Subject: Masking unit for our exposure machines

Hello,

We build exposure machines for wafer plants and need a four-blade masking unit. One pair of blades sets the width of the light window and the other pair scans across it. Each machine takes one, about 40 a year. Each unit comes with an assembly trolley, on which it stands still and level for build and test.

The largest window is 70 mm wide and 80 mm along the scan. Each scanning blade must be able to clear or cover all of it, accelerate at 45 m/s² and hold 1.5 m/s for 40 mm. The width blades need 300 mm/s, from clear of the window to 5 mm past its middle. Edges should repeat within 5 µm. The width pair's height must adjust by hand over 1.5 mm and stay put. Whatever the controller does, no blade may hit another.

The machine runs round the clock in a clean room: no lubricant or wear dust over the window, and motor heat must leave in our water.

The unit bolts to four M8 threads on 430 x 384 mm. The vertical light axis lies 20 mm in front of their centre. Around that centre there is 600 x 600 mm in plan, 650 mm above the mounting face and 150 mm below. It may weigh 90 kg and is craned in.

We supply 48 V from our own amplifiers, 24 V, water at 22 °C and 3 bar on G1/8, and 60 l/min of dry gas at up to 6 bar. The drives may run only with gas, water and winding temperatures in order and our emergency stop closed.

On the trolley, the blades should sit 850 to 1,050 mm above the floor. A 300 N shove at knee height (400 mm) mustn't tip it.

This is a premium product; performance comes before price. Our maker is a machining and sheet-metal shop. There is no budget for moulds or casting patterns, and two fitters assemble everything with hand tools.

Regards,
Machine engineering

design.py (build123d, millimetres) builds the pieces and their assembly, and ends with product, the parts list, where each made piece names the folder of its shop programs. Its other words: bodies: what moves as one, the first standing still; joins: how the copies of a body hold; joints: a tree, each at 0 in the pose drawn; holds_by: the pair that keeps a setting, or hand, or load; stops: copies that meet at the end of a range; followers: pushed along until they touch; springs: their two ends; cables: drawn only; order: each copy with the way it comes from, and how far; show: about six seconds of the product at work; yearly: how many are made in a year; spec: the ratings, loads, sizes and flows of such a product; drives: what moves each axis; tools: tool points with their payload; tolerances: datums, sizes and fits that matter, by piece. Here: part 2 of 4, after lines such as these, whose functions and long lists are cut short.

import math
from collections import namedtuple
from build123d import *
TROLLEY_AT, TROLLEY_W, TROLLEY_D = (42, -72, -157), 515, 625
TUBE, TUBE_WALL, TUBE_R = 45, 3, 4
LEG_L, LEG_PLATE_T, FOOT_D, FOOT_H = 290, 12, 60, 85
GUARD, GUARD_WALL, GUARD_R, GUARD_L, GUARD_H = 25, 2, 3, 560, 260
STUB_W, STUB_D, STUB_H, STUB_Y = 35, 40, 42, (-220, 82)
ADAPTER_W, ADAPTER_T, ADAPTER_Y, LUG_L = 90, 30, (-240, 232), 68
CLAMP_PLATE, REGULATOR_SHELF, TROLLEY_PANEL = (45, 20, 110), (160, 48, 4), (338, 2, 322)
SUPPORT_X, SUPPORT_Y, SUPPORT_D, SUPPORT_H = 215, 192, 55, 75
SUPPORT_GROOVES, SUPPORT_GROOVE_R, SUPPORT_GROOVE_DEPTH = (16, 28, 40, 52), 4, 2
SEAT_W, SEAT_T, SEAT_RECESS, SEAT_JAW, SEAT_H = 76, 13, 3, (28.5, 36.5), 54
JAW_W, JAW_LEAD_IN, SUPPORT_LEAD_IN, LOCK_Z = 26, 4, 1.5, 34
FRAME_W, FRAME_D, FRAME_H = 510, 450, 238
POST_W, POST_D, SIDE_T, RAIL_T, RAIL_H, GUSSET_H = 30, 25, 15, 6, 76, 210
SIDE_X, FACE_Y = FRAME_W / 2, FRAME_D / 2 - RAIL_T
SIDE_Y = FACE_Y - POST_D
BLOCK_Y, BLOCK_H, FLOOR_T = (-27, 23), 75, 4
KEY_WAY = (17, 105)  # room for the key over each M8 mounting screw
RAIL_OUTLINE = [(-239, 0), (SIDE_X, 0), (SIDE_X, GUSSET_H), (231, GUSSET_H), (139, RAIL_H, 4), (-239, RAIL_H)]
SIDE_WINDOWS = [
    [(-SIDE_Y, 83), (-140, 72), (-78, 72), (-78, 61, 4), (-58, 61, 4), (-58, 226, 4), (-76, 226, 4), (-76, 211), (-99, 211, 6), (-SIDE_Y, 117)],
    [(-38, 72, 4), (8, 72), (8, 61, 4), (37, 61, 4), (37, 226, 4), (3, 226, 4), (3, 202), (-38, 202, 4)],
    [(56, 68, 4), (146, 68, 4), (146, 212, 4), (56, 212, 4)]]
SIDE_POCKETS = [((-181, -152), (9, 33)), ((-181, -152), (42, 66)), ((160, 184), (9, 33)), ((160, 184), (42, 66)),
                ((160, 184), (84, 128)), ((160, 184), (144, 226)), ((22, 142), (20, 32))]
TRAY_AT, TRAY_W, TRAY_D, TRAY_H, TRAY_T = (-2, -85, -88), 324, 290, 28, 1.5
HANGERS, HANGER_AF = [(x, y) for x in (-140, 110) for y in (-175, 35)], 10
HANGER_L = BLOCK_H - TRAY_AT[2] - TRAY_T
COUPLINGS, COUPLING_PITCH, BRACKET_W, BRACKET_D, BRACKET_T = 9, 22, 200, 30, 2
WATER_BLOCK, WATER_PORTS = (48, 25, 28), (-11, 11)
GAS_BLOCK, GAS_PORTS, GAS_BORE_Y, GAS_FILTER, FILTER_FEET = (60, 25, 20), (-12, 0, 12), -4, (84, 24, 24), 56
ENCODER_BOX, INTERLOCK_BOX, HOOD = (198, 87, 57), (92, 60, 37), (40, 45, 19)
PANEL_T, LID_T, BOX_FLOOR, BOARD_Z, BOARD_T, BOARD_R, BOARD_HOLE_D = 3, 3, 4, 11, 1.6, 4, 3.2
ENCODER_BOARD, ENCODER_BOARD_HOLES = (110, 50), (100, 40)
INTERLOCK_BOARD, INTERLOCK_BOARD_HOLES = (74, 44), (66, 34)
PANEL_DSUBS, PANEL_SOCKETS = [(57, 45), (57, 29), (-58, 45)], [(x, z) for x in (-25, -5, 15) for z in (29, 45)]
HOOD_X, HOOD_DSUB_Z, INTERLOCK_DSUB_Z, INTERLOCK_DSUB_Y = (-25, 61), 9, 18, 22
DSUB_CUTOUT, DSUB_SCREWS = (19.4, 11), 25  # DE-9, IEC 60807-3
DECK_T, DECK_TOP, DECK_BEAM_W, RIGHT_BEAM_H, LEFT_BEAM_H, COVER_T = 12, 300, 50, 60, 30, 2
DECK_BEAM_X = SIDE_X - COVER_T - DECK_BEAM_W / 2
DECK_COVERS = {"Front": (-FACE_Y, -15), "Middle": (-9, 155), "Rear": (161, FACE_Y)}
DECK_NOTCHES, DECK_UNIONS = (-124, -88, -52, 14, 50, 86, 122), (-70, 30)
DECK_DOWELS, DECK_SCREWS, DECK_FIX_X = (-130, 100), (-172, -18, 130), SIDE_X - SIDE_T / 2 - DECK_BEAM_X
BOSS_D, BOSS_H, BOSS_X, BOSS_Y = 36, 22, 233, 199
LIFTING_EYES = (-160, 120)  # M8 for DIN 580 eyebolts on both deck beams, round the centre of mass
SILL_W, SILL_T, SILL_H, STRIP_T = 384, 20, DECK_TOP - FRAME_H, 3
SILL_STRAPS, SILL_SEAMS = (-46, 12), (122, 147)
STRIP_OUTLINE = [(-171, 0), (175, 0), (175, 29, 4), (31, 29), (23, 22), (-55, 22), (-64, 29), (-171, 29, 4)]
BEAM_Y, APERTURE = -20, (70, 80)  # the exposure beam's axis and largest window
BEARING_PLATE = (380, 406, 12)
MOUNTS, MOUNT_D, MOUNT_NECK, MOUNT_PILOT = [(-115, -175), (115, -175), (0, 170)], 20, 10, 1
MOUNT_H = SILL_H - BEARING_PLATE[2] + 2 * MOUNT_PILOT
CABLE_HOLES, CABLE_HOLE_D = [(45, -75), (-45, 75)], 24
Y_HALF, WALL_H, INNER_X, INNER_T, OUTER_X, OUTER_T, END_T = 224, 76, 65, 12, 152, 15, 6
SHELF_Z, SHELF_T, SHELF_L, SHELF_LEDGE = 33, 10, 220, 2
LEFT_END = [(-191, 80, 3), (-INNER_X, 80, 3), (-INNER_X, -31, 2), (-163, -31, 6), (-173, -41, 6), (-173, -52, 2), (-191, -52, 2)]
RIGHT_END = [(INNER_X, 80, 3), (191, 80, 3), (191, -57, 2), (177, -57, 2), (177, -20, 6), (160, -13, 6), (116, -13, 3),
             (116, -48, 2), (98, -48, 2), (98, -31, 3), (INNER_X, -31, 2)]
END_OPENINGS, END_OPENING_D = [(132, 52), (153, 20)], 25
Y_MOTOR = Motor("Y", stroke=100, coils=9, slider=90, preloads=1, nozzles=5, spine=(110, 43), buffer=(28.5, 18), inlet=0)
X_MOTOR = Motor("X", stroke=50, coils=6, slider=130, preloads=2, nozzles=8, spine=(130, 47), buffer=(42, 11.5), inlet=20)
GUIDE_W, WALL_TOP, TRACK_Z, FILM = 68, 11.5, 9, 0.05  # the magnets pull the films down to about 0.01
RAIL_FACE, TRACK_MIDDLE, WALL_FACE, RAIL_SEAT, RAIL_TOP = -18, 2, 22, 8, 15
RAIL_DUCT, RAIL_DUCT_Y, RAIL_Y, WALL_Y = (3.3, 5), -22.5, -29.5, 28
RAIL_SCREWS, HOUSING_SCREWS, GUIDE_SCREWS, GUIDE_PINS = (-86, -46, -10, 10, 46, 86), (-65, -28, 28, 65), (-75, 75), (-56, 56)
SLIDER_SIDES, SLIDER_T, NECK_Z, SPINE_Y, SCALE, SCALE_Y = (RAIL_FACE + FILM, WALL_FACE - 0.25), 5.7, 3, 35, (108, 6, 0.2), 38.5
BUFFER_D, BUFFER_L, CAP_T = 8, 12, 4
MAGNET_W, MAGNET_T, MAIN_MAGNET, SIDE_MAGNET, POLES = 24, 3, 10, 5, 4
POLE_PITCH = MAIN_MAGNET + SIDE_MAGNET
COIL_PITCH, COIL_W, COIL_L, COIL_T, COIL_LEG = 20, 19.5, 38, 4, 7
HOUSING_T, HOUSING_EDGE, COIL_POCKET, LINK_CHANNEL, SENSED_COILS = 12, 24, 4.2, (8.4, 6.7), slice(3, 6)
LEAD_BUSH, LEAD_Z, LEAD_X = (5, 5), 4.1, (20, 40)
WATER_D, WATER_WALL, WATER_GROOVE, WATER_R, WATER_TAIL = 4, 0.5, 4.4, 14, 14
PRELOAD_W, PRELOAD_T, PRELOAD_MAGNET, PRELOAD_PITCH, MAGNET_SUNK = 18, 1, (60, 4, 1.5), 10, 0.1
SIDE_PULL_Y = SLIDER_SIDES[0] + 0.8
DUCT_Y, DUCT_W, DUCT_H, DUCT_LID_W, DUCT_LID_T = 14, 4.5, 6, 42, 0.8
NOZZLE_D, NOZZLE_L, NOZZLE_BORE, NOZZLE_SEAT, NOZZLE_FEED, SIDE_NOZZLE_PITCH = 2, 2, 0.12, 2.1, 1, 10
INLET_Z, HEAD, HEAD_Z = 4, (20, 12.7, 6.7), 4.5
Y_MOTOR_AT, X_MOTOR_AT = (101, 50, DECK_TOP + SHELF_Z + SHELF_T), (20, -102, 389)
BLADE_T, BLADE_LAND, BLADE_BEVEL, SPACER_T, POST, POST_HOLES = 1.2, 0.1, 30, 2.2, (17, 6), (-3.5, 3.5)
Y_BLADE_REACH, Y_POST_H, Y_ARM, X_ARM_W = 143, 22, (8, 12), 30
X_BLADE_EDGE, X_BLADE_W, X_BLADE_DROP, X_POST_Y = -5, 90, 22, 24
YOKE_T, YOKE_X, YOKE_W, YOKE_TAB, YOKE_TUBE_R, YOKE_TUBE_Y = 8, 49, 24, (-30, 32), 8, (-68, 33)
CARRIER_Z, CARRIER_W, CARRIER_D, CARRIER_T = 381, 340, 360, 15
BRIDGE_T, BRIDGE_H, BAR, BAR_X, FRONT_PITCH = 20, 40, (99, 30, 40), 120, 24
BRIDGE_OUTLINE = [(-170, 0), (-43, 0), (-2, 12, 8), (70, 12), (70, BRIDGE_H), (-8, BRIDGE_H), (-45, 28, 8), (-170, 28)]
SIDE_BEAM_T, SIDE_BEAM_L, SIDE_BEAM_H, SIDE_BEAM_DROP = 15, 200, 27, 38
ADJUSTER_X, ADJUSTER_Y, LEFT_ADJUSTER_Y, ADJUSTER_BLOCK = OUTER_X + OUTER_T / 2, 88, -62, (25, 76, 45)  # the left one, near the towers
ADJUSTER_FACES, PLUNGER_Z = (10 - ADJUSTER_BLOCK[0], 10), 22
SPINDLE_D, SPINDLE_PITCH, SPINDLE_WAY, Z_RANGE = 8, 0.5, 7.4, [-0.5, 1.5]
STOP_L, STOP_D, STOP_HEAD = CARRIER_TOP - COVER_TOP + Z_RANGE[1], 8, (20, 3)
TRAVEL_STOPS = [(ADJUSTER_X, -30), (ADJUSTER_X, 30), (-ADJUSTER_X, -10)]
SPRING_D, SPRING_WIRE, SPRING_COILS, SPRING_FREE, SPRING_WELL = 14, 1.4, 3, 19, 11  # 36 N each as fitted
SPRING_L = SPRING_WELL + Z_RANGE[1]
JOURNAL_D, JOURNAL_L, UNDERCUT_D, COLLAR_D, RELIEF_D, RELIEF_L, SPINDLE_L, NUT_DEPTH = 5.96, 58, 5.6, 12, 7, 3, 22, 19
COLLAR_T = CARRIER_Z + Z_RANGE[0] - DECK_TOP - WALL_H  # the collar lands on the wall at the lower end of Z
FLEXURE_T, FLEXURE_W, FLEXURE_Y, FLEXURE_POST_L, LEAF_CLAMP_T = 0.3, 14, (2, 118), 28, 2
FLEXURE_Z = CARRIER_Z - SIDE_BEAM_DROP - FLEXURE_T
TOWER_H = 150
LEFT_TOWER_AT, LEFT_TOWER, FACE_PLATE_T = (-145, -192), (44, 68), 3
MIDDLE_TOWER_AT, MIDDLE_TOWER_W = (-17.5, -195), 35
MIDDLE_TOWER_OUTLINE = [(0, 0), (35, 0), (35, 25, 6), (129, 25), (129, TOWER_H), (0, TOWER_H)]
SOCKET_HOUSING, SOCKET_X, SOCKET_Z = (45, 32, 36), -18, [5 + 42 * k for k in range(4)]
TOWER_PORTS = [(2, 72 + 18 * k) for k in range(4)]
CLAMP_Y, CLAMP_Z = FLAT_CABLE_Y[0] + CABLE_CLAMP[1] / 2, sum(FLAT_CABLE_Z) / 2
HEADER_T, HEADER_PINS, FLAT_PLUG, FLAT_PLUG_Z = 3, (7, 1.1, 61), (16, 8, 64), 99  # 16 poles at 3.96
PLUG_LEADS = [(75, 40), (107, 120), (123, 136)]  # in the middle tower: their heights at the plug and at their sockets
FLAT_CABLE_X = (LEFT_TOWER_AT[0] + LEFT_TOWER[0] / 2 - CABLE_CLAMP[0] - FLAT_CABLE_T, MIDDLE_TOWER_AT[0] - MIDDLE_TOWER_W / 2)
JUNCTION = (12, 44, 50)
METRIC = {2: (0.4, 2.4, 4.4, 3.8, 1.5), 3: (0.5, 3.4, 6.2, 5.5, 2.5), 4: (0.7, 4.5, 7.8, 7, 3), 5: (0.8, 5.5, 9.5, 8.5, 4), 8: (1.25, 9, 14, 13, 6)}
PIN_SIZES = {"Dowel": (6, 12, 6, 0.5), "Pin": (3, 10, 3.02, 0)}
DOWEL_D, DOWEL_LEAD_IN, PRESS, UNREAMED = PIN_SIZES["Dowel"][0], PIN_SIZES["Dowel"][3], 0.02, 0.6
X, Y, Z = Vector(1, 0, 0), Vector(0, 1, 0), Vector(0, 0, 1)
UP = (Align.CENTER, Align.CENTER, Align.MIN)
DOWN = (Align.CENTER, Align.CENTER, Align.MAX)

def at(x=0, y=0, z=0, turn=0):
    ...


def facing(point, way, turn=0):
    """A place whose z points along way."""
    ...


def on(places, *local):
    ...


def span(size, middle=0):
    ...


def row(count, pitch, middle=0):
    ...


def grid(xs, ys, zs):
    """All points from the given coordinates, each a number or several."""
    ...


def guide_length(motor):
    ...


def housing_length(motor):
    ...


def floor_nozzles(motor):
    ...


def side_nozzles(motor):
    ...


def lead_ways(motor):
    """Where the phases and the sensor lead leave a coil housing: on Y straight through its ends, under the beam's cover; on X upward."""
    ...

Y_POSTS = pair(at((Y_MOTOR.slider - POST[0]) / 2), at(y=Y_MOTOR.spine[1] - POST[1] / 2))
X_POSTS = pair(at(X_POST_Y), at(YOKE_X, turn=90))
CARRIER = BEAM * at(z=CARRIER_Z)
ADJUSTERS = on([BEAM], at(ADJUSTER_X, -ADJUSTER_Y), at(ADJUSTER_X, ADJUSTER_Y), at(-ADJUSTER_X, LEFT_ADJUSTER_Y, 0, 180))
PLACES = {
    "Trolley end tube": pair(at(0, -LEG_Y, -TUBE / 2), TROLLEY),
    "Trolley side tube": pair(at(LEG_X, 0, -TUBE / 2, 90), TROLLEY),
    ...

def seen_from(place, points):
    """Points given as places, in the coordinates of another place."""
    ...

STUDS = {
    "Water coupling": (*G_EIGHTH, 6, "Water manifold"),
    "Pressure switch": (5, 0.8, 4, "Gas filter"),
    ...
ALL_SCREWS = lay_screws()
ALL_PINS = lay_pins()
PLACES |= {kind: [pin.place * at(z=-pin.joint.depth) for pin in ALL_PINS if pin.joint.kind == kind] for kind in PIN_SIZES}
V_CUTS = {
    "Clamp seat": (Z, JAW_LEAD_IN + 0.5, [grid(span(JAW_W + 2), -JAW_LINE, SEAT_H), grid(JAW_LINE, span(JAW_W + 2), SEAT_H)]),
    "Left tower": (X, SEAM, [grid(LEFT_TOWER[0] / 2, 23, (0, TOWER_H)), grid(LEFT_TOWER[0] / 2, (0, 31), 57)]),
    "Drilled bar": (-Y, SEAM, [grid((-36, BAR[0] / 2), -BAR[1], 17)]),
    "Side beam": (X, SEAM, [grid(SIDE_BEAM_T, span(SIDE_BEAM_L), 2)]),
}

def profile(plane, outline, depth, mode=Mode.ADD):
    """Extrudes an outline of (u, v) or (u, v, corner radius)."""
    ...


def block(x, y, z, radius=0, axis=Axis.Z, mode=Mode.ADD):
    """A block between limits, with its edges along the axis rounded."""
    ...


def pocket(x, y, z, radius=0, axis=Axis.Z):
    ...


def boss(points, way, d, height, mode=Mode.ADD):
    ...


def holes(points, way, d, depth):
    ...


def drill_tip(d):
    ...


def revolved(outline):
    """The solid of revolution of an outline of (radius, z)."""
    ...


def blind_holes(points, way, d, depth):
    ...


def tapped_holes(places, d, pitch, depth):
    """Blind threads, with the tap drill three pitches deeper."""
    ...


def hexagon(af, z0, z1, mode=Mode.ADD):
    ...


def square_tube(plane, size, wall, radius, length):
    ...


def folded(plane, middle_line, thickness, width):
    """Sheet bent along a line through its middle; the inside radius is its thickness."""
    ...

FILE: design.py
def hairpin(tail, centre, radius):
    """A water tube: out along x from the tail, round the centre and back."""
    with BuildLine(mode=Mode.PRIVATE) as path:
        Line((tail, -radius), (centre, -radius))
        CenterArc((centre, 0), radius, -90, 180)
        Line((centre, radius), (tail, radius))
    with BuildSketch(Plane((tail, -radius, 0), z_dir=X), mode=Mode.PRIVATE) as section:
        Circle(WATER_D / 2)
        Circle(WATER_D / 2 - WATER_WALL, mode=Mode.SUBTRACT)
    sweep(section.sketch, path.wire())


def ring_groove(plane, length, width, radius, groove, depth):
    """A groove along a rounded rectangle, or along a racetrack if the radius is half the width."""
    with BuildSketch(plane, mode=Mode.PRIVATE) as ring:
        for more, mode in ((groove, Mode.ADD), (-groove, Mode.SUBTRACT)):
            if 2 * radius == width:
                SlotOverall(length + more, width + more, mode=mode)
            else:
                RectangleRounded(length + more, width + more, radius + more / 2, mode=mode)
    extrude(ring.sketch, depth, mode=Mode.SUBTRACT)


def dsub_cutout(point, way, depth):
    with BuildSketch(facing(point, way), mode=Mode.PRIVATE) as window:
        RectangleRounded(*DSUB_CUTOUT, 2.2)
    extrude(window.sketch, depth, mode=Mode.SUBTRACT)


def metal_below(part, place):
    """How far the metal runs down from a place on its surface; 0 if the place isn't on it."""
    down = Axis(place.position, -place.z_axis.direction)
    depths = sorted((point - down.position).dot(down.direction) for point, normal in part.find_intersection_points(down))
    if not any(abs(depth) < 0.01 for depth in depths) or not part.is_inside(down.position + down.direction * 0.2):
        return 0
    return round(min(depth for depth in depths if depth > 0.01), 2)


def screw_holes(name, part):
    """Drills, counterbores, taps and reams the piece for every screwed joint, stud and pin that names it."""
    room, plain, blind, reamed = part.bounding_box(), {}, {}, {}

    def mouths(places, reach=0.1):
        local = [own.inverse() * place for own in PLACES[name] for place in places]
        return [p for p in local if all(lo - reach < v < hi + reach for lo, v, hi in zip(room.min, p.position, room.max))]

    def note(kind, sizes, place):
        kind.setdefault(sizes, {})[tuple(round(v, 2) + 0 for v in place.position)] = place

    threads = [(PLACES[stud], d, pitch, length) for stud, (d, pitch, length, into) in STUDS.items() if name in into.split(", ")]
    for screw in ALL_SCREWS:
        joint, (d, length) = screw.joint, screw.joint.size
        pitch, clearance, counterbore = METRIC[d][:3]
        if name in joint.into.split(", "):
            threads.append(([screw.place], d, pitch, length - joint.grip))
        if name == joint.piece or name in joint.through.split(", "):
            for mouth in mouths([screw.place], joint.grip):
                note(plain, (clearance, joint.grip), mouth * at(z=joint.grip))
                if joint.sink:
                    note(plain, (counterbore, joint.sink), mouth * at(z=joint.grip + joint.sink))
    for places, d, pitch, engaged in threads:
        depth = math.ceil(engaged + 1.5 * pitch)
        for mouth in mouths(places):
            metal = metal_below(part, mouth)
            if metal > depth + 3 * pitch + drill_tip(d) + 0.8:
                note(blind, (d, pitch, depth), mouth)
            elif metal:
                note(plain, (d, metal + 2 * pitch), mouth)
    for pin in ALL_PINS:
        d, length, slip, lead_in = PIN_SIZES[pin.joint.kind]
        if name == pin.joint.seat:
            for mouth in mouths([pin.place]):
                note(reamed, (d - PRESS, pin.joint.depth - d / 10 + UNREAMED, lead_in), mouth)  # its chamfer lands where the reaming ends
        elif name in pin.joint.others.split(", "):
            for mouth in mouths([pin.place * facing((0, 0, z), -Z) for z in (0, SPACER_T)]):
                if metal := metal_below(part, mouth):
                    note(reamed, (slip, metal if metal <= length else length - pin.joint.depth + 2, lead_in), mouth)
    for (d, depth), places in plain.items():
        with Locations(list(places.values())):
            Cylinder(d / 2, depth, align=DOWN, mode=Mode.SUBTRACT)
    for sizes, places in blind.items():
        tapped_holes(list(places.values()), *sizes)
    for sizes, places in reamed.items():
        reamed_holes(list(places.values()), *sizes)


def reamed_holes(places, d, depth, lead_in):
    """With the drill's point below."""
    mouth = [(d / 2 + lead_in, 0)] * (lead_in > 0)
    with Locations(places):
        add(revolved([(0, 0), *mouth, (d / 2, -lead_in), (d / 2, -depth), (0, -depth - drill_tip(d))]), mode=Mode.SUBTRACT)


def v_cuts(name):
    way, depth, lines = V_CUTS[name]
    for start, end in lines:
        along = Vector(end) - Vector(start)
        profile(Plane(start, x_dir=way, z_dir=along), [(-depth, 0), (0, depth), (0, -depth)], along.length, Mode.SUBTRACT)


# ---------------------------------------------------------------- Trolley and adapter

def mitred_tube(length):
    square_tube(Plane.YZ.offset(-length / 2), TUBE, TUBE_WALL, TUBE_R, length)
    half = length / 2
    profile(Plane.XY.offset(-TUBE), [(-half - 1, -TUBE / 2 - 1), (half + 1, -TUBE / 2 - 1), (half - TUBE - 1, TUBE / 2 + 1), (TUBE - half + 1, TUBE / 2 + 1)], 2 * TUBE, Mode.INTERSECT)


def make_trolley_end_tube():
    with BuildPart() as tube:
        mitred_tube(TROLLEY_W)
        screw_holes("Trolley end tube", tube.part)
    return tube.part


def make_trolley_side_tube():
    with BuildPart() as tube:
        mitred_tube(TROLLEY_D)
    return tube.part


def make_trolley_leg():
    with BuildPart() as leg:
        square_tube(Plane.XY, TUBE, TUBE_WALL, TUBE_R, LEG_L)
    return leg.part


def make_leg_plate():
    with BuildPart() as plate:
        with BuildSketch():
            RectangleRounded(TUBE, TUBE, TUBE_R)
            Circle(6, mode=Mode.SUBTRACT)  # M12 for the levelling foot
        extrude(amount=LEG_PLATE_T)
    return plate.part


def make_guard_tube():
    with BuildPart() as tube:
        square_tube(Plane.XZ.offset(-GUARD_L / 2), GUARD, GUARD_WALL, GUARD_R, GUARD_L)
    return tube.part


def make_guard_cap():
    with BuildPart() as cap:
        block(span(GUARD), span(GUARD), (0, GUARD_WALL), GUARD_R)
    return cap.part


def make_guard_upright():
    with BuildPart() as tube:
        square_tube(Plane.XY, GUARD, GUARD_WALL, GUARD_R, GUARD_H)
        holes([(-GUARD / 2, 0, 20)], X, 3.4, GUARD_WALL)  # weld vent
    return tube.part


def make_adapter_post():
    with BuildPart() as post:
        Box(STUB_W, STUB_D, STUB_H, align=UP)
    return post.part


def make_adapter_lug():
    with BuildPart() as lug:
        block((0, STUB_W), (-STUB_D / 2, LUG_L - STUB_D / 2), (0, ADAPTER_T))
    return lug.part


def make_adapter_beam():
    with BuildPart() as beam:
        block(span(ADAPTER_W), ADAPTER_Y, (0, ADAPTER_T))
        holes(grid(13, (-60, 60), 0), Z, 25, ADAPTER_T)
        blind_holes(grid((-25, 14, 37), ADAPTER_Y[0], 22), Y, 3.4, 8)
        screw_holes("Adapter beam", beam.part)
    return beam.part


def make_clamp_plate():
    width, thickness, height = CLAMP_PLATE
    with BuildPart() as plate:
        block(span(width), (-thickness, 0), (-height, 0))
        screw_holes("Clamp plate", plate.part)
    return plate.part


def make_regulator_shelf():
    width, depth, thickness = REGULATOR_SHELF
    with BuildPart() as shelf:
        profile(Plane.XY, [(-width / 2, 0), (width / 2, 0), (width / 2, depth, 6), (-width / 2, depth, 6)], thickness)
        screw_holes("Regulator shelf", shelf.part)
    return shelf.part


def make_trolley_panel():
    width, thickness, height = TROLLEY_PANEL
    with BuildPart() as panel:
        block(span(width), (-thickness, 0), (-height, 0), 3, Axis.Y)
        screw_holes("Trolley panel", panel.part)
    return panel.part


def make_clamp_seat():
    with BuildPart() as seat:
        Box(SEAT_W, SEAT_W, SEAT_T, align=UP)
        chamfer(seat.edges().filter_by(Axis.Z), 8)
        block(span(JAW_W), (-SEAT_JAW[1], -SEAT_JAW[0]), (SEAT_T, SEAT_H), 2)
        block(SEAT_JAW, span(JAW_W), (SEAT_T, SEAT_H), 2)
        v_cuts("Clamp seat")  # the jaws' lead-ins
        holes([(0, 0, SEAT_T)], -Z, SUPPORT_D + 0.2, SEAT_RECESS)
        holes([(SEAT_JAW[1], 0, SEAT_T - SEAT_RECESS + LOCK_Z)], -X, 5.5, SEAT_JAW[1] - SEAT_JAW[0])
        screw_holes("Clamp seat", seat.part)
    return seat.part


def make_support():
    with BuildPart() as support:
        Cylinder(SUPPORT_D / 2, SUPPORT_H, align=UP)
        chamfer(support.edges().sort_by(Axis.Z)[-1], 0.5)
        chamfer(support.edges().sort_by(Axis.Z)[0], SUPPORT_LEAD_IN)
        with Locations(grid(0, 0, SUPPORT_GROOVES)):
            Torus(SUPPORT_D / 2 + SUPPORT_GROOVE_R - SUPPORT_GROOVE_DEPTH, SUPPORT_GROOVE_R, mode=Mode.SUBTRACT)
        blind_holes([(0, -SUPPORT_D / 2, LOCK_Z)], Y, METRIC[5][1], 13)  # the jaw's screw locks the support in its seat
        screw_holes("Support", support.part)
    return support.part


# ---------------------------------------------------------------- Box frame

def frame_block(name, x):
    with BuildPart() as piece:
        block(x, BLOCK_Y, (0, BLOCK_H))
        screw_holes(name, piece.part)
    return piece.part


def make_gusset_block():
    return frame_block("Gusset block", (-85, 10))


def make_corner_block():
    return frame_block("Corner block", (-10, 30))


def frame_post(name, spare_holes=()):
    with BuildPart() as post:
        Box(POST_W, POST_D, FRAME_H, align=UP)
        if spare_holes:
            blind_holes(grid(POST_W / 2, 0, spare_holes), -X, 3.4, 6)
        screw_holes(name, post.part)
    return post.part


def make_gusset_post():
    return frame_post("Gusset post", (107, 162, 190))


def make_corner_post():
    return frame_post("Corner post")


def make_side_frame():
    with BuildPart() as frame:
        block((0, SIDE_T), (-SIDE_Y, SIDE_Y), (0, FRAME_H))
        for window in SIDE_WINDOWS:
            profile(Plane.YZ, window, SIDE_T, Mode.SUBTRACT)
        for y, z in SIDE_POCKETS:
            pocket((0, SIDE_T), y, z, 4, Axis.X)
        blind_holes([*grid(SIDE_T, (-182, -164, -146), 214), *grid(SIDE_T, -186, (160, 188)), *grid(SIDE_T, (-48, 46), (100, 150))], -X, 3.4, 6)
        screw_holes("Side frame", frame.part)
    return frame.part


def make_gusset_rail():
    with BuildPart() as rail:
        profile(Plane.XZ, RAIL_OUTLINE, RAIL_T)
        with BuildSketch(Plane.XZ):
            with Locations([(x, z) for x in (-112, 124) for z in (21, 53)]):
                SlotOverall(26, 6, rotation=90)
            with Locations((224, 78)):
                SlotOverall(28, 6)
            with Locations((226, 24)):
                RectangleRounded(25, 18, 3)
        extrude(amount=RAIL_T, mode=Mode.SUBTRACT)
        holes(grid((-42, -19), 0, 10), -Y, 4.5, RAIL_T)
        screw_holes("Gusset rail", rail.part)
    return rail.part


def make_type_plate():
    with BuildPart() as plate:
        with BuildSketch(Plane.XZ):
            RectangleRounded(56, 26, 2)
        extrude(amount=1)
        screw_holes("Type plate", plate.part)
    return plate.part


def make_cable_gutter():
    with BuildPart() as gutter:
        folded(Plane.YZ.offset(-150), [(1, 22), (1, 1), (27, 1), (27, 24)], COVER_T, 300)
        screw_holes("Cable gutter", gutter.part)
    return gutter.part


def beam_window(y, thickness):
    """5 mm wider than the light window on every side, so that its corner radii stay clear of the light."""
    pocket(span(APERTURE[0] + 10), span(APERTURE[1] + 10, y), (0, thickness), 6)


def make_bay_floor():
    with BuildPart() as floor:
        block(span(FRAME_W - 2 * POST_W - 2), span(2 * SIDE_Y - 8), (0, FLOOR_T), 4)
        for x, y, z in grid(span(2 * SUPPORT_X + KEY_WAY[0]), span(2 * SUPPORT_Y + KEY_WAY[0]), 0):
            pocket(span(2 * KEY_WAY[0], x), span(2 * KEY_WAY[0], y), (0, FLOOR_T), 6)
        beam_window(BEAM_Y, FLOOR_T)
        holes([(75, -70, 0)], Z, CABLE_HOLE_D, FLOOR_T)
        screw_holes("Bay floor", floor.part)
    return floor.part


def make_rear_panel():
    with BuildPart() as panel:
        block(span(FRAME_W - 2 * SIDE_T - 3), (-COVER_T, 0), (0, 141), 3, Axis.Y)
        for x in (-SUPPORT_X, SUPPORT_X):
            pocket(span(KEY_WAY[0], x), (-COVER_T, 0), (-10, KEY_WAY[1]), 6, Axis.Y)
        screw_holes("Rear panel", panel.part)
    return panel.part


# ---------------------------------------------------------------- Service tray

def make_tray_hanger():
    with BuildPart() as hanger:
        hexagon(HANGER_AF, 0, HANGER_L)
        screw_holes("Tray hanger", hanger.part)
    return hanger.part


def make_tray():
    with BuildPart() as tray:
        for plane, across, along in ((Plane.XZ, TRAY_W, TRAY_D), (Plane.YZ, TRAY_D, TRAY_W)):
            (a, b), width = span(across - TRAY_T), along - 6 * TRAY_T
            folded(plane.offset(-width / 2), [(a, TRAY_H), (a, TRAY_T / 2), (b, TRAY_T / 2), (b, TRAY_H)], TRAY_T, width)
        beam_window(BEAM_Y - TRAY_AT[1], TRAY_T)
        screw_holes("Tray", tray.part)
    return tray.part


def make_coupling_bracket():
    with BuildPart() as bracket:
        folded(Plane.YZ.offset(-BRACKET_W / 2), [(-1, -19), (-1, -1), (1 - BRACKET_D, -1), (1 - BRACKET_D, -12)], BRACKET_T, BRACKET_W)
        holes(grid(row(COUPLINGS, COUPLING_PITCH), -BRACKET_D / 2, 0), -Z, 8.4, BRACKET_T)
        holes(grid((-22, 59), -BRACKET_D, -8.5), Y, 2.4, BRACKET_T)
        screw_holes("Coupling bracket", bracket.part)
    return bracket.part


def make_water_manifold():
    width, depth, height = WATER_BLOCK
    with BuildPart() as manifold:
        block(span(width), (-depth, 0), (0, height))
        screw_holes("Water manifold", manifold.part)
        blind_holes(grid(WATER_PORTS, -13, height), -Z, 4.2, 17)  # supply and return
    return manifold.part


def make_gas_manifold():
    length, width, height = GAS_BLOCK
    with BuildPart() as manifold:
        Box(length, width, height, align=UP)
        screw_holes("Gas manifold", manifold.part)
        holes([(-length / 2, GAS_BORE_Y, 10)], X, 4.2, length)  # the gallery that all ports open into
    return manifold.part


# ---------------------------------------------------------------- Electronics bay

def make_encoder_box():
    width, depth, height = ENCODER_BOX
    with BuildPart() as box:
        block(span(width), (0, depth), (0, height))
        pocket(span(width - 26), (-10, depth - 4), (BOX_FLOOR, height), 9.5)
        boss(grid(span(ENCODER_BOARD_HOLES[0]), span(ENCODER_BOARD_HOLES[1], 40), BOX_FLOOR), Z, 7, BOARD_Z - BOX_FLOOR)
        screw_holes("Encoder box", box.part)
    return box.part


def make_encoder_box_panel():
    with BuildPart() as panel:
        block(span(ENCODER_BOX[0]), (-PANEL_T, 0), (2, ENCODER_BOX[2] + LID_T), 2, Axis.Y)
        for x, z in PANEL_DSUBS:
            dsub_cutout((x, 0, z), -Y, PANEL_T)
        screw_holes("Encoder box panel", panel.part)
    return panel.part


def make_encoder_box_lid():
    with BuildPart() as lid:
        block(span(ENCODER_BOX[0]), (0.5, ENCODER_BOX[1]), (0, LID_T), 2)
        holes(grid(HOOD_X, 19, 0), Z, 18, LID_T)  # wire ways under the hoods
        screw_holes("Encoder box lid", lid.part)
    return lid.part


def make_socket_hood():
    width, depth, height = HOOD
    with BuildPart() as hood:
        block(span(width), (0, depth), (0, height), 2)
        pocket(span(width - 4), (4, 31), (0, height - 3), 3.5)
        dsub_cutout((0, 0, HOOD_DSUB_Z), Y, 4)
        screw_holes("Socket hood", hood.part)
    return hood.part


def make_interlock_box():
    width, depth, height = INTERLOCK_BOX
    with BuildPart() as box:
        block(span(width), (0, depth), (0, height), 2)
        pocket(span(width - 16), (4, depth - 4), (BOARD_Z, height), 6.5)
        pocket(span(width - 34), (4, depth - 4), (BOX_FLOOR, BOARD_Z), 6.5)  # leaves a ledge at each end for the board
        dsub_cutout((0, 0, INTERLOCK_DSUB_Z), Y, 4)
        holes([(0, 0, 28)], Y, 2.4, 4)  # the relay's lamp shows through it
        screw_holes("Interlock box", box.part)
    return box.part


def make_interlock_box_lid():
    with BuildPart() as lid:
        block(span(INTERLOCK_BOX[0]), (0, INTERLOCK_BOX[1]), (0, LID_T), 2)
        dsub_cutout((0, INTERLOCK_DSUB_Y, 0), Z, LID_T)
        screw_holes("Interlock box lid", lid.part)
    return lid.part


def bare_board(size, hole_pitch):
    with BuildPart() as board:
        with BuildSketch():
            RectangleRounded(*size, BOARD_R)
            with GridLocations(*hole_pitch, 2, 2):
                Circle(BOARD_HOLE_D / 2, mode=Mode.SUBTRACT)
        extrude(amount=BOARD_T)
    return board.part


def make_encoder_board():
    return bare_board(ENCODER_BOARD, ENCODER_BOARD_HOLES)


def make_interlock_board():
    return bare_board(INTERLOCK_BOARD, INTERLOCK_BOARD_HOLES)


# ---------------------------------------------------------------- Deck and Y beams

def make_deck_plate():
    side, front, back = SIDE_X - POST_W - 2, BEAM_Y - Y_HALF + STRIP_T, BEAM_Y + Y_HALF - STRIP_T
    with BuildPart() as plate:
        profile(Plane.XY, [(-side, back, 3), (-side, 2 - FACE_Y, 3), (-160, 2 - FACE_Y, 6), (-160, front), (180, front), (180, 2 - FACE_Y, 6), (side, 2 - FACE_Y, 3), (side, back, 3)], DECK_T)
        beam_window(BEAM_Y, DECK_T)
        holes([(x, y + BEAM_Y, 0) for x, y in CABLE_HOLES], Z, CABLE_HOLE_D, DECK_T)
        holes([(x, y + BEAM_Y, DECK_T) for x, y in MOUNTS], -Z, MOUNT_D + 0.2, MOUNT_PILOT)
        blind_holes(grid((14, 56), front, 7), Y, 3.4, 6)
        screw_holes("Deck plate", plate.part)
    return plate.part


def deck_beam(name, height, side):
    with BuildPart() as beam:
        block(span(DECK_BEAM_W), span(2 * FACE_Y), (0, height), COVER_T, Axis.Y)
        screw_holes(name, beam.part)
        holes(grid(side * DECK_FIX_X, DECK_DOWELS, 0), Z, DOWEL_D, height)
        holes(grid(side * DECK_FIX_X, DECK_DOWELS, height), -Z, METRIC[4][2], height - 12)  # way for the reamer
        tapped_holes([at(0, y, height) for y in LIFTING_EYES], 8, METRIC[8][0], 15)
        if side > 0:
            tapped_holes([at(0, y, height) for y in DECK_UNIONS], 3, METRIC[3][0], 5)
    return beam.part


def make_right_deck_beam():
    return deck_beam("Right deck beam", RIGHT_BEAM_H, 1)


def make_left_deck_beam():
    return deck_beam("Left deck beam", LEFT_BEAM_H, -1)


def deck_cover(which):
    (y0, y1), drop = DECK_COVERS[which], SILL_H - 3
    with BuildPart() as cover:
        folded(Plane.XZ.offset(y0 - y1), [(-1, -drop), (-1, -1), (-42, -1)], COVER_T, y1 - y0)
        for y in (y for y in DECK_NOTCHES if y0 < y < y1):
            pocket((-COVER_T, 0), span(10, y - y0), span(10, -drop), 2, Axis.X)
        for places, d in ((DECK_UNIONS, 3), (LIFTING_EYES, 8)):
            for y in (y for y in places if y0 < y < y1):
                holes([(DECK_BEAM_X - SIDE_X, y - y0, 0)], -Z, METRIC[d][1], COVER_T)
        screw_holes(f"{which} deck cover", cover.part)
    return cover.part


def make_front_deck_cover():
    return deck_cover("Front")


def make_middle_deck_cover():
    return deck_cover("Middle")


def make_rear_deck_cover():
    return deck_cover("Rear")


def make_corner_strap():
    with BuildPart() as strap:
        profile(Plane.XZ, [(0, 0.5), (0, 88), (-24, 88, 2), (-24, 30, 3), (-29, 26, 3), (-29, 12, 3), (-24, 0.5)], RAIL_T)
        screw_holes("Corner strap", strap.part)
    return strap.part


def make_corner_boss():
    with BuildPart() as piece:
        Cylinder(BOSS_D / 2, BOSS_H, align=UP)
        chamfer(piece.edges().filter_by(GeomType.CIRCLE), 0.5)
        screw_holes("Corner boss", piece.part)
    return piece.part


def make_sill():
    face = (-SILL_T, STRIP_T - SILL_T)
    with BuildPart() as sill:
        block(span(SILL_W), (-SILL_T, 0), (0, SILL_H))
        pocket((-172, 176), face, (-10, 30), 3.5, Axis.Y)  # rebate for the edge strip
        for x in SILL_STRAPS:
            pocket(span(18, x), face, (0, SILL_H))
        for x in SILL_SEAMS:
            pocket(span(3.5, x), face, (0, SILL_H))
        screw_holes("Sill", sill.part)
    return sill.part


def make_sill_strap():
    with BuildPart() as strap:
        folded(Plane.YZ.offset(-6), [(-1, -36), (-1, 3), (14, 3)], COVER_T, 12)
        screw_holes("Sill strap", strap.part)
    return strap.part


def make_edge_strip():
    with BuildPart() as strip:
        profile(Plane.XZ, STRIP_OUTLINE, STRIP_T)
        screw_holes("Edge strip", strip.part)
    return strip.part


MOUNT_OUTLINE = [(MOUNT_D / 2, 0), (MOUNT_D / 2, 17), (MOUNT_NECK / 2, 22), (MOUNT_NECK / 2, MOUNT_H - 22), (MOUNT_D / 2, MOUNT_H - 17), (MOUNT_D / 2, MOUNT_H)]


def make_plate_mount():
    with BuildPart() as mount:
        with BuildSketch(Plane.XZ):
            Polygon((0, 0), *MOUNT_OUTLINE, (0, MOUNT_H), align=None)
        revolve(axis=Axis.Z)
        screw_holes("Plate mount", mount.part)
    return mount.part


def make_bearing_plate():
    width, depth, thickness = BEARING_PLATE
    with BuildPart() as plate:
        block(span(width), span(depth), (0, thickness), 4)
        beam_window(0, thickness)
        holes([(x, y, 0) for x, y in CABLE_HOLES], Z, CABLE_HOLE_D, thickness)
        holes([(x, y, 0) for x, y in MOUNTS], Z, MOUNT_D + 0.2, MOUNT_PILOT)
        screw_holes("Bearing plate", plate.part)
    return plate.part


def beam_wall(thickness):
    """A wall of a Y beam; its ends clear the sills."""
    foot = BEARING_PLATE[1] / 2
    profile(Plane.YZ, [(-Y_HALF, WALL_H), (-Y_HALF, 1), (-foot, 1), (1 - foot, 0), (foot - 1, 0), (foot, 1), (Y_HALF, 1), (Y_HALF, WALL_H)], thickness)


def make_inner_wall():
    with BuildPart() as wall:
        beam_wall(INNER_T)
        pocket((0, INNER_T), span(SHELF_L + 14, Y_MOTOR_AT[1]), (SHELF_Z, WALL_H + 10), 6, Axis.X)
        pocket((0, INNER_T), (-190, -110), (16, 60), 6, Axis.X)  # hose way
        pocket((0, INNER_T), (179, 207), (24, 60), 6, Axis.X)
        screw_holes("Inner wall", wall.part)
    return wall.part


SPINDLE_SEATS = grid(OUTER_T / 2, (-ADJUSTER_Y, -LEFT_ADJUSTER_Y, ADJUSTER_Y), WALL_H)  # one wall serves both sides


def make_outer_wall():
    with BuildPart() as wall:
        beam_wall(OUTER_T)
        for y in ((-195, -115), (-75, 75), (115, 195)):
            pocket((0, OUTER_T), y, (-10, 22), 6, Axis.X)
        pocket((0, SHELF_LEDGE), span(SHELF_L + 14, Y_MOTOR_AT[1]), (SHELF_Z, SHELF_Z + SHELF_T + 2), 5.5, Axis.X)  # the motor shelf's ledge
        tapped_holes([at(*seat) for seat in SPINDLE_SEATS], SPINDLE_D, SPINDLE_PITCH, NUT_DEPTH)
        blind_holes(grid(OUTER_T, (-185, -150, 150, 185), (36, 58)), -X, 4.5, 6)
        screw_holes("Outer wall", wall.part)
    return wall.part


def make_motor_shelf():
    with BuildPart() as shelf:
        block((0, OUTER_X + SHELF_LEDGE - INNER_X), span(SHELF_L), (0, SHELF_T))
        screw_holes("Motor shelf", shelf.part)
    return shelf.part


def make_beam_cover():
    with BuildPart() as cover:
        block((0, OUTER_X + OUTER_T - INNER_X), span(2 * Y_HALF - 1), (0, COVER_T), 2)
        for x, y, z in SPINDLE_SEATS:  # room for the spindles' collars
            pocket((OUTER_X - INNER_X, OUTER_X), span(OUTER_T, y), (0, COVER_T), 6)
        screw_holes("Beam cover", cover.part)
    return cover.part


def end_plate(name, outline, side, ports):
    with BuildPart() as plate:
        profile(Plane.XZ, outline, END_T)
        holes([(side * x, 0, z) for x, z in END_OPENINGS], -Y, END_OPENING_D, END_T)
        holes([(x, 0, z) for x, z in ports], -Y, 7, END_T)
        screw_holes(name, plate.part)
    return plate.part


def make_left_end_plate():
    return end_plate("Left end plate", LEFT_END, -1, [(-181, 18)])


def make_right_end_plate():
    return end_plate("Right end plate", RIGHT_END, 1, [(112, 31), (91, 10), (181, 53), (181, 12)])


# ---------------------------------------------------------------- Linear motors and blades

def nozzle_seats(places, to_duct):
    """Reamed for a press, and deeper than the nozzle: a stepped punch that stops on the ground face sets it, and the face is then stoned."""
    with Locations(places):
        Cylinder(NOZZLE_D / 2, NOZZLE_SEAT, align=DOWN, mode=Mode.SUBTRACT)
        Cylinder(NOZZLE_FEED / 2, to_duct, align=DOWN, mode=Mode.SUBTRACT)

def guide(motor):
    """Each set of magnets pulls the slider down with 52 N and against the side rail with 21 N; three rows of nozzles at 5 bar hold it off."""
    length, near_row = guide_length(motor), TRACK_MIDDLE - DUCT_Y
    with BuildPart() as body:
        Box(length, GUIDE_W, WALL_TOP, align=UP)
        pocket(span(length), (-GUIDE_W, WALL_FACE), (TRACK_Z, WALL_TOP))  # the track
        pocket(span(length), (-GUIDE_W, RAIL_FACE + 1), (RAIL_SEAT, TRACK_Z))  # the side rail's seat, and a vent beside it
        pocket(span(length), span(PRELOAD_W + 0.5, TRACK_MIDDLE), (TRACK_Z - PRELOAD_T - 0.2, TRACK_Z))
        pocket(span(length - 28), span(DUCT_LID_W + 0.6, TRACK_MIDDLE), (0, 1), 7.5)  # recess for the duct lid
        ring_groove(Plane((0, TRACK_MIDDLE, 0)), length - 38, 2 * DUCT_Y, 3, DUCT_W, DUCT_H)  # gas duct
        screw_holes(f"{motor.axis} guide", body.part)
        holes([(motor.inlet, -GUIDE_W / 2, INLET_Z)], Y, 2.4, GUIDE_W / 2 + near_row)  # from the inlet to the duct
        holes([(motor.inlet, RAIL_DUCT_Y, RAIL_SEAT)], -Z, 1.6, RAIL_SEAT - INLET_Z)  # and up to the side rail
        nozzle_seats(floor_nozzles(motor), TRACK_Z - DUCT_H)
    return body.part


def make_y_guide():
    return guide(Y_MOTOR)


def make_x_guide():
    return guide(X_MOTOR)


def duct_lid(motor):
    with BuildPart() as lid:
        with BuildSketch():
            RectangleRounded(guide_length(motor) - 29, DUCT_LID_W, 7.5)
        extrude(amount=DUCT_LID_T)
    return lid.part


def make_y_duct_lid():
    return duct_lid(Y_MOTOR)


def make_x_duct_lid():
    return duct_lid(X_MOTOR)


def preload_strip(motor):
    with BuildPart() as strip:
        Box(guide_length(motor) - 4, PRELOAD_W, PRELOAD_T, align=UP)
    return strip.part


def make_y_preload_strip():
    return preload_strip(Y_MOTOR)


def make_x_preload_strip():
    return preload_strip(X_MOTOR)


def side_rail(motor):
    """Ground on its face and underside; screwed to the guide's ground seat, which closes its duct."""
    width, depth = RAIL_DUCT
    with BuildPart() as rail:
        block(span(guide_length(motor) - 4), (-GUIDE_W / 2, RAIL_FACE), (RAIL_SEAT, RAIL_TOP))
        with BuildSketch(Plane((0, RAIL_DUCT_Y, RAIL_SEAT))):
            SlotOverall(motor.stroke + motor.slider, width)
        extrude(amount=depth, mode=Mode.SUBTRACT)
        holes(grid(GUIDE_SCREWS, RAIL_Y, RAIL_SEAT), Z, METRIC[3][2], RAIL_TOP - RAIL_SEAT)  # way to the guide's own screws
        screw_holes(f"{motor.axis} side rail", rail.part)
        nozzle_seats(side_nozzles(motor), RAIL_FACE - RAIL_DUCT_Y)
    return rail.part


def make_y_side_rail():
    return side_rail(Y_MOTOR)


def make_x_side_rail():
    return side_rail(X_MOTOR)


def slider_plate(motor, arm_w):
    """The bearing pad with its magnets' pockets, and two arms that carry the spine over the track's wall."""
    (left, right), (length, width, thickness), (spine_l, edge) = SLIDER_SIDES, PRELOAD_MAGNET, motor.spine
    end, magnets = motor.slider / 2, motor.preloads * (length + 1)
    half = [(end, left), *[(end, SPINE_Y, 2.2), (spine_l / 2, SPINE_Y)] * (spine_l > motor.slider), (spine_l / 2, edge)]
    profile(Plane.XY, half + [(-x, *rest) for x, *rest in reversed(half)], SLIDER_T)
    pocket(span(motor.slider - 2 * arm_w), (right, SPINE_Y), (0, SLIDER_T), 3.5)
    pocket(span(spine_l), (right, SPINE_Y), (0, NECK_Z))
    pocket(span(POLES * POLE_PITCH + 3), span(MAGNET_W + 0.2), (SLIDER_T - MAGNET_T - MAGNET_SUNK, SLIDER_T), 3.5)
    pocket(span(magnets + 3), (SIDE_PULL_Y, SIDE_PULL_Y + 2 * thickness + 0.3), ((SLIDER_T - width) / 2, SLIDER_T), 1.6)
    for y in span(PRELOAD_PITCH, TRACK_MIDDLE):
        pocket(span(magnets + 4), span(width + 0.3, y), (0, thickness + MAGNET_SUNK), 2.1)


def blade_posts(posts, z0, z1):
    with Locations(on(posts, at(z=z0))):
        Box(*POST, z1 - z0, align=UP)


def make_y_slider():
    """12 N yaws the mover with 0.34 N m; its side film bears 0.43."""
    (arm_w, arm_h), end, root, edge = Y_ARM, Y_MOTOR.slider / 2, HOUSING_EDGE + 1, Y_MOTOR.spine[1]
    rib = [(end, root), (end, edge), (end - POST[0], edge), (end - POST[0], edge - POST[1]), (end - arm_w, edge - POST[1], 3.5), (end - arm_w, root)]
    with BuildPart() as slider:
        slider_plate(Y_MOTOR, arm_w)
        for way in (-1, 1):  # ribs on the arms, which meet the buffers
            profile(Plane.XY.offset(SLIDER_T), [(way * x, *rest) for x, *rest in rib], arm_h - SLIDER_T)
        blade_posts(Y_POSTS, SLIDER_T, Y_POST_H)
        screw_holes("Y slider", slider.part)
    return slider.part


def make_x_slider():
    """12 N yaws the mover with 0.5 N m; its side film bears 1.1."""
    with BuildPart() as slider:
        slider_plate(X_MOTOR, X_ARM_W)
        screw_holes("X slider", slider.part)
    return slider.part


def track_cap(name, round_buffer):
    with BuildPart() as cap:
        profile(Plane.YZ.offset(-CAP_T / 2), [(-GUIDE_W / 2, RAIL_TOP, 2), (-GUIDE_W / 2, 0.5, 2), (GUIDE_W / 2, 0.5, 2), *round_buffer], CAP_T)
        screw_holes(name, cap.part)
    return cap.part


def make_y_track_cap():
    y, z = Y_MOTOR.buffer
    return track_cap("Y track cap", [(GUIDE_W / 2, z + 5, 2), (y - 5.5, z + 5, 2), (y - 5.5, RAIL_TOP, 2)])


def make_x_track_cap():
    y, z = X_MOTOR.buffer
    return track_cap("X track cap", [(GUIDE_W / 2, z - 4, 2), (y + 5, z - 4, 2), (y + 5, z + 5, 2), (WALL_FACE, z + 5), (WALL_FACE - 5, RAIL_TOP)])


def water_run(motor):
    """Where a motor's cooling tube ends, where its bend's centre lies, and the bend's radius."""
    return -housing_length(motor) / 2 - WATER_TAIL, housing_length(motor) / 2 - WATER_R - 10, WATER_R


def coil_housing(motor):
    """It stands on the side rail and reaches over the track, so that the slider's arms pass nothing in their whole way."""
    (tail, centre, radius), coils = water_run(motor), span(motor.coils * COIL_PITCH + 1)
    with BuildPart() as housing:
        block(span(housing_length(motor)), (-GUIDE_W / 2, HOUSING_EDGE), (0, HOUSING_T), 2)
        pocket(coils, span(COIL_L + 1), (0, COIL_POCKET), 7.5)
        pocket(span(housing_length(motor) - 2 * LEAD_BUSH[1]), span(LINK_CHANNEL[0]), (0, LINK_CHANNEL[1]), 1.6)  # for the links between the coils
        ring_groove(Plane((tail, 0, HOUSING_T)), 2 * (centre - tail + radius), 2 * radius, radius, WATER_GROOVE, -WATER_GROOVE)
        with Locations(lead_ways(motor)):
            Cylinder(LEAD_BUSH[0] / 2, HOUSING_T, align=DOWN, mode=Mode.SUBTRACT)
        screw_holes(f"{motor.axis} coil housing", housing.part)
    return housing.part


def make_y_coil_housing():
    return coil_housing(Y_MOTOR)


def make_x_coil_housing():
    return coil_housing(X_MOTOR)


def cooling_tube(tail, centre, radius):
    with BuildPart() as tube:
        hairpin(tail, centre, radius)
    return tube.part


def make_y_cooling_tube():
    return cooling_tube(*water_run(Y_MOTOR))


def make_x_cooling_tube():
    return cooling_tube(*water_run(X_MOTOR))


YOKE_RUN = (*YOKE_TUBE_Y, YOKE_TUBE_R)


def make_yoke_cooling_tube():
    return cooling_tube(*YOKE_RUN)


# Masking edges: their x, their ends in y, the face that they lie in, and the way that the bevel leaves it
Y_BLADE_X, Y_BLADE_Y = span(Y_MOTOR.slider), (Y_MOTOR.spine[1] - POST[1], Y_BLADE_REACH)
EDGES = {"Y1 blade": (Y_BLADE_X[0], Y_BLADE_Y, 0, 1), "Y2 blade": (Y_BLADE_X[0], Y_BLADE_Y, BLADE_T, -1), "X blade": (X_BLADE_EDGE, span(X_BLADE_W), -X_BLADE_DROP, 1)}


def knife_edge(name):
    x, (y0, y1), face, way = EDGES[name]
    width = (BLADE_T - BLADE_LAND) / math.tan(math.radians(BLADE_BEVEL))
    profile(Plane.XZ.offset(-y1), [(x, face + way * BLADE_LAND), (x + width, face + way * BLADE_T), (x, face + way * BLADE_T)], y1 - y0, Mode.SUBTRACT)


def scanning_blade(name, bevelled=True):
    """Flat, and ground on both faces."""
    with BuildPart() as blade:
        block(Y_BLADE_X, Y_BLADE_Y, (0, BLADE_T))
        screw_holes(name, blade.part)
        if bevelled:
            knife_edge(name)
    return blade.part


def make_y1_blade():
    return scanning_blade("Y1 blade")


def make_y2_blade():
    return scanning_blade("Y2 blade")


def make_blade_yoke():
    (front, back), (tip, heel), far = span(YOKE_W, YOKE_X), YOKE_TAB, X_BLADE_W / 2
    tab, near = X_MOTOR_AT[1] + SPINE_Y + 1, X_MOTOR_AT[1] + X_MOTOR.spine[1]
    tail, centre, radius = YOKE_RUN
    with BuildPart() as yoke:
        profile(Plane.XY, [(tip, tab, 2), (heel, tab, 2), (heel, near, 3.5), (back, near), (back, far, 6), (front, far, 6), (front, near + 24, 8), (5, near, 8), (tip, near, 2)], YOKE_T)
        ring_groove(Plane((YOKE_X, tail, YOKE_T), x_dir=Y), 2 * (centre - tail + radius), 2 * radius, radius, WATER_GROOVE, -WATER_GROOVE)
        screw_holes("Blade yoke", yoke.part)
    return yoke.part


def make_x_blade(bevelled=True):
    """Milled in one with the posts that it hangs by, and ground."""
    with BuildPart() as blade:
        block((X_BLADE_EDGE, YOKE_X + POST[1] / 2), span(X_BLADE_W), (-X_BLADE_DROP, BLADE_T - X_BLADE_DROP))
        blade_posts(X_POSTS, -X_BLADE_DROP, 0)
        screw_holes("X blade", blade.part)
        if bevelled:
            knife_edge("X blade")
    return blade.part


def make_blade_spacer():
    with BuildPart() as spacer:
        block(*map(span, POST), (0, SPACER_T), 1)
        screw_holes("Blade spacer", spacer.part)
    return spacer.part


# ---------------------------------------------------------------- Carrier and Z adjuster

def make_carrier():
    side, end = CARRIER_W / 2, CARRIER_D / 2
    step = BAR[1] - BRIDGE_T - end
    x, y, z = X_MOTOR_AT
    with BuildPart() as carrier:
        profile(Plane.XY, [(-side, end), (-side, -134), (4 - side, -139), (4 - side, -end), (-26, -end), (-22, 4 - end), (62, 4 - end), (68, step), (side, step), (side, end)], CARRIER_T)
        pocket(span(220), span(2 * abs(y) - GUIDE_W), (0, CARRIER_T), 8)  # the X blades dip through it
        for way in (1, -1):  # motor seats with room for the gas inlets
            pocket(span(guide_length(X_MOTOR) + 26, way * x), span(GUIDE_W + 12, way * (y + 4)), (z - CARRIER_Z, CARRIER_T), 5.5)
            pocket(span(44, way * (x + X_MOTOR.inlet + 12)), span(40, way * (y - GUIDE_W / 2)), (z - CARRIER_Z, CARRIER_T), 5.5)
        first, second, third = [(x, y, 0) for x, y, z in seen_from(CARRIER, ADJUSTERS)]
        reamed_holes([facing(first, -Z)], DOWEL_D, CARRIER_T, DOWEL_LEAD_IN)  # one spindle centres it, one clocks it, one only carries
        holes([Vector(first) + Z * 2 * RELIEF_L], Z, SPINDLE_WAY, CARRIER_T)  # a short land, so that the carrier can tilt
        holes([second], Z, 6.2, CARRIER_T)
        holes([third], Z, SPINDLE_WAY, CARRIER_T)
        holes([(x, y, 0) for x, y in TRAVEL_STOPS], Z, STOP_D + 2, CARRIER_T)  # wide, so that the stops never guide
        holes([(x, y, CARRIER_T) for x, y in TRAVEL_STOPS], -Z, SPRING_D + 1, SPRING_WELL)
        holes([(-48, -168, 0), (17, -160, 0)], Z, 14.5, CARRIER_T)  # hoses and motor leads
        screw_holes("Carrier", carrier.part)
    return carrier.part


def make_bridge():
    with BuildPart() as bridge:
        profile(Plane.XZ, BRIDGE_OUTLINE, BRIDGE_T)
        for z in ((2, 25), (28, 50)):
            pocket((57, 80), (-BRIDGE_T, 5 - BRIDGE_T), z, 3.5, Axis.Y)
        screw_holes("Bridge", bridge.part)
    return bridge.part


def make_drilled_bar():
    width, depth, height = BAR
    with BuildPart() as bar:
        block(span(width), (-depth, 0), (0, height))
        pocket((-width / 2, -36), (-depth, 1 - depth), (0, height))
        blind_holes([*grid(row(3, FRONT_PITCH, 7), -depth, (8, 28)), (7, -depth, 20)], Y, 3.4, 8)
        v_cuts("Drilled bar")
        screw_holes("Drilled bar", bar.part)
        blind_holes([(width / 2, -12, 30)], -X, 4.2, 18)  # gas passage
        blind_holes([(34, 0, 30)], -Y, 4.2, 13)
    return bar.part


def make_rear_beam():
    with BuildPart() as beam:
        block(span(CARRIER_W), (0, BRIDGE_T), (0, BRIDGE_H))
        screw_holes("Rear beam", beam.part)
        blind_holes([(CARRIER_W / 2, 10, 30)], -X, 4.2, 18.5)  # gas passage
        blind_holes([(154, 0, 30)], Y, 4.2, 11)
    return beam.part


def make_hose_bracket():
    with BuildPart() as bracket:
        profile(Plane.XZ, [(-44, -16, 2), (36, -16, 2), (36, 11, 2), (-17, 11, 2)], 3)
        profile(Plane.XZ, [(-34, -12, 1.5), (-4, -12, 1.5), (-4, 1, 1.5), (-21, 1, 1.5)], 3, Mode.SUBTRACT)
        profile(Plane.XZ, [(0, -12, 1.5), (32, -12, 1.5), (0, 7, 1.5)], 3, Mode.SUBTRACT)
        screw_holes("Hose bracket", bracket.part)
    return bracket.part


def make_side_beam():
    end, low = SIDE_BEAM_L / 2, 5 - SIDE_BEAM_DROP
    with BuildPart() as beam:
        profile(Plane.YZ, [(-end, low), (-36, low, 8), (-30, -SIDE_BEAM_DROP), (30, -SIDE_BEAM_DROP), (36, low, 8), (end, low),
                           (end, SIDE_BEAM_H), (-62, SIDE_BEAM_H), (-80, 3, 8), (-end, 3)], SIDE_BEAM_T)
        pocket((SIDE_BEAM_T - 2, SIDE_BEAM_T), span(SIDE_BEAM_L), (-SIDE_BEAM_DROP, -22))
        blind_holes(grid(SIDE_BEAM_T - 2, row(11, 17), -27), -X, 4.5, 3)
        pocket((SIDE_BEAM_T - 2, SIDE_BEAM_T), (62, 84), (-6.5, 0.5), 3.2, Axis.X)
        blind_holes([(SIDE_BEAM_T, 9, -1), (SIDE_BEAM_T, 55, 20)], -X, 3.4, 4)
        v_cuts("Side beam")
        screw_holes("Side beam", beam.part)
    return beam.part


SPINDLE_THREAD = (-SPINDLE_L, -COLLAR_T - RELIEF_L)
SPINDLE_STEPS = [(SPINDLE_D, *SPINDLE_THREAD), (RELIEF_D, SPINDLE_THREAD[1], -COLLAR_T), (COLLAR_D, -COLLAR_T, 0), (UNDERCUT_D, 0, RELIEF_L), (JOURNAL_D, RELIEF_L, JOURNAL_L)]
SPINDLE_SLOT = (1.6, 2)


def make_adjuster_spindle():  # screws into the outer wall; the carrier rests on its collar
    with BuildPart() as spindle:
        for d, z0, z1 in SPINDLE_STEPS:
            boss([(0, 0, z0)], Z, d, z1 - z0)
        rims = spindle.edges().filter_by(GeomType.CIRCLE).sort_by(Axis.Z)
        chamfer([rims[0], rims[-1]], 0.5)
        pocket(span(JOURNAL_D + 2), span(SPINDLE_SLOT[0]), (JOURNAL_L - SPINDLE_SLOT[1], JOURNAL_L))
    return spindle.part


def make_adjuster_block():  # carries the spindle's friction plunger
    length, height = ADJUSTER_BLOCK[1:]
    with BuildPart() as piece:
        block(ADJUSTER_FACES, span(length), (0, height), 3, Axis.Y)
        holes([(0, 0, 0)], Z, SPINDLE_WAY, height)
        screw_holes("Adjuster block", piece.part)
    return piece.part


def make_hold_down_spring():  # keeps the carrier on its spindles and their threads on one flank
    with BuildPart() as spring:
        with BuildSketch():
            Circle(SPRING_D / 2)
            Circle(SPRING_D / 2 - SPRING_WIRE, mode=Mode.SUBTRACT)
        extrude(amount=SPRING_L)
    return spring.part


def make_travel_stop():  # its head seats a hold-down spring and ends the carrier's rise
    with BuildPart() as stop:
        Cylinder(STOP_D / 2, STOP_L, align=DOWN)
        boss([(0, 0, -STOP_L)], -Z, *STOP_HEAD)
        chamfer(stop.edges().sort_by(Axis.Z)[0], 0.5)
        screw_holes("Travel stop", stop.part)
    return stop.part


def make_flexure_post():
    with BuildPart() as post:
        Box(SIDE_BEAM_T, FLEXURE_POST_L, FLEXURE_Z - DECK_TOP, align=UP)
        blind_holes(grid((-4, 4), FLEXURE_POST_L / 2, FLEXURE_Z - DECK_TOP - 4), -Y, 2.4, 2)
        screw_holes("Flexure post", post.part)
    return post.part


def make_leaf_flexure():
    with BuildPart() as leaf:
        block(span(FLEXURE_W), FLEXURE_Y, (0, FLEXURE_T), 2)
        screw_holes("Leaf flexure", leaf.part)
    return leaf.part


def make_leaf_clamp():
    with BuildPart() as clamp:
        block(span(FLEXURE_W), (0, FLEXURE_POST_L), (0, LEAF_CLAMP_T), 2)
        screw_holes("Leaf clamp", clamp.part)
    return clamp.part


# ---------------------------------------------------------------- Towers and cylinder

PLUG_POCKET = HEADER_T + FLAT_PLUG[0] + 0.2, span(FLAT_PLUG[2] + 8, FLAT_PLUG_Z)  # depth and height


def make_left_tower():
    (width, depth), seat, plug = LEFT_TOWER, FLAT_CABLE_X[0] - LEFT_TOWER_AT[0], CLAMP_Y - LEFT_TOWER_AT[1]
    with BuildPart() as tower:
        block(span(width), (0, depth), (0, TOWER_H))
        pocket((-width / 2, 8), (9, 22), (-10, TOWER_H - 6), 5.5, Axis.X)  # wiring chamber
        pocket((seat, width / 2), (31, depth + 10), (34, TOWER_H + 10), 5.5, Axis.X)  # seat of the flat cable
        pocket((seat - PLUG_POCKET[0], seat), span(12, plug), PLUG_POCKET[1], 5.5, Axis.X)  # for its plug
        holes([(x, 0, z) for x, z in TOWER_PORTS], Y, 6.2, plug)
        v_cuts("Left tower")
        screw_holes("Left tower", tower.part)
    return tower.part


def make_tower_face_plate():
    with BuildPart() as plate:
        block(span(LEFT_TOWER[0]), (-FACE_PLATE_T, 0), (1, TOWER_H), 2, Axis.Y)
        holes([(x, 0, z) for x, z in TOWER_PORTS], -Y, 7, FACE_PLATE_T)
        pocket(span(8, 2), (-FACE_PLATE_T, 0), (40, 60), 2, Axis.Y)
        screw_holes("Tower face plate", plate.part)
    return plate.part


def make_socket_housing():
    width, depth, height = SOCKET_HOUSING
    recess = (-depth / 2, 5 - depth / 2)
    with BuildPart() as housing:
        block((-width, 0), span(depth), span(height), 2, Axis.Y)
        pocket(span(24, SOCKET_X), recess, span(26), 3.5, Axis.Y)
        pocket((3 - width, 12 - width), recess, span(18), 3.5, Axis.Y)
        screw_holes("Socket housing", housing.part)
        holes([(0, -1, 0)], -X, 6.2, -SOCKET_X)  # wire way to the tower
    return housing.part


def make_cable_guard():
    with BuildPart() as guard:
        block((0, COVER_T), (0, 88), (0, 54), 2, Axis.X)
        screw_holes("Cable guard", guard.part)
    return guard.part


def make_middle_tower():
    half, plug = MIDDLE_TOWER_W / 2, CLAMP_Y - MIDDLE_TOWER_AT[1]
    with BuildPart() as tower:
        profile(Plane.YZ.offset(-half), MIDDLE_TOWER_OUTLINE, MIDDLE_TOWER_W)
        pocket((-half, half), (80, 119), (36, TOWER_H - 10), 6, Axis.X)
        pocket((-half, half - 9), (7, 30), (30, TOWER_H - 5), 6, Axis.X)  # wiring chamber
        pocket((-half, PLUG_POCKET[0] - half), span(12, plug), PLUG_POCKET[1], 5.5, Axis.X)  # for the flat cable's plug, with ways for its leads
        for z, socket in PLUG_LEADS:
            pocket((-half, PLUG_POCKET[0] - half), (20, plug), span(7, z))
        for z in row(3, 36, 88):
            pocket(span(7, 11), (0, 4), span(24, z), 3.2, Axis.Y)
        holes(grid(-9, 0, (42, 62, 112, 134)), Y, 9, 7)
        holes([(-half, 56, 96)], X, 6.2, MIDDLE_TOWER_W)  # wire way to the junction
        screw_holes("Middle tower", tower.part)
    return tower.part


def make_junction_cover():
    thickness, width, height = JUNCTION
    with BuildPart() as cover:
        block((0, thickness), span(width), span(height), 3, Axis.X)
        pocket((0, thickness - 3), span(width - 8), span(height - 22), 5.5, Axis.X)
        holes([(thickness, 4, -8)], -X, 6.2, 3)
        screw_holes("Junction cover", cover.part)
    return cover.part
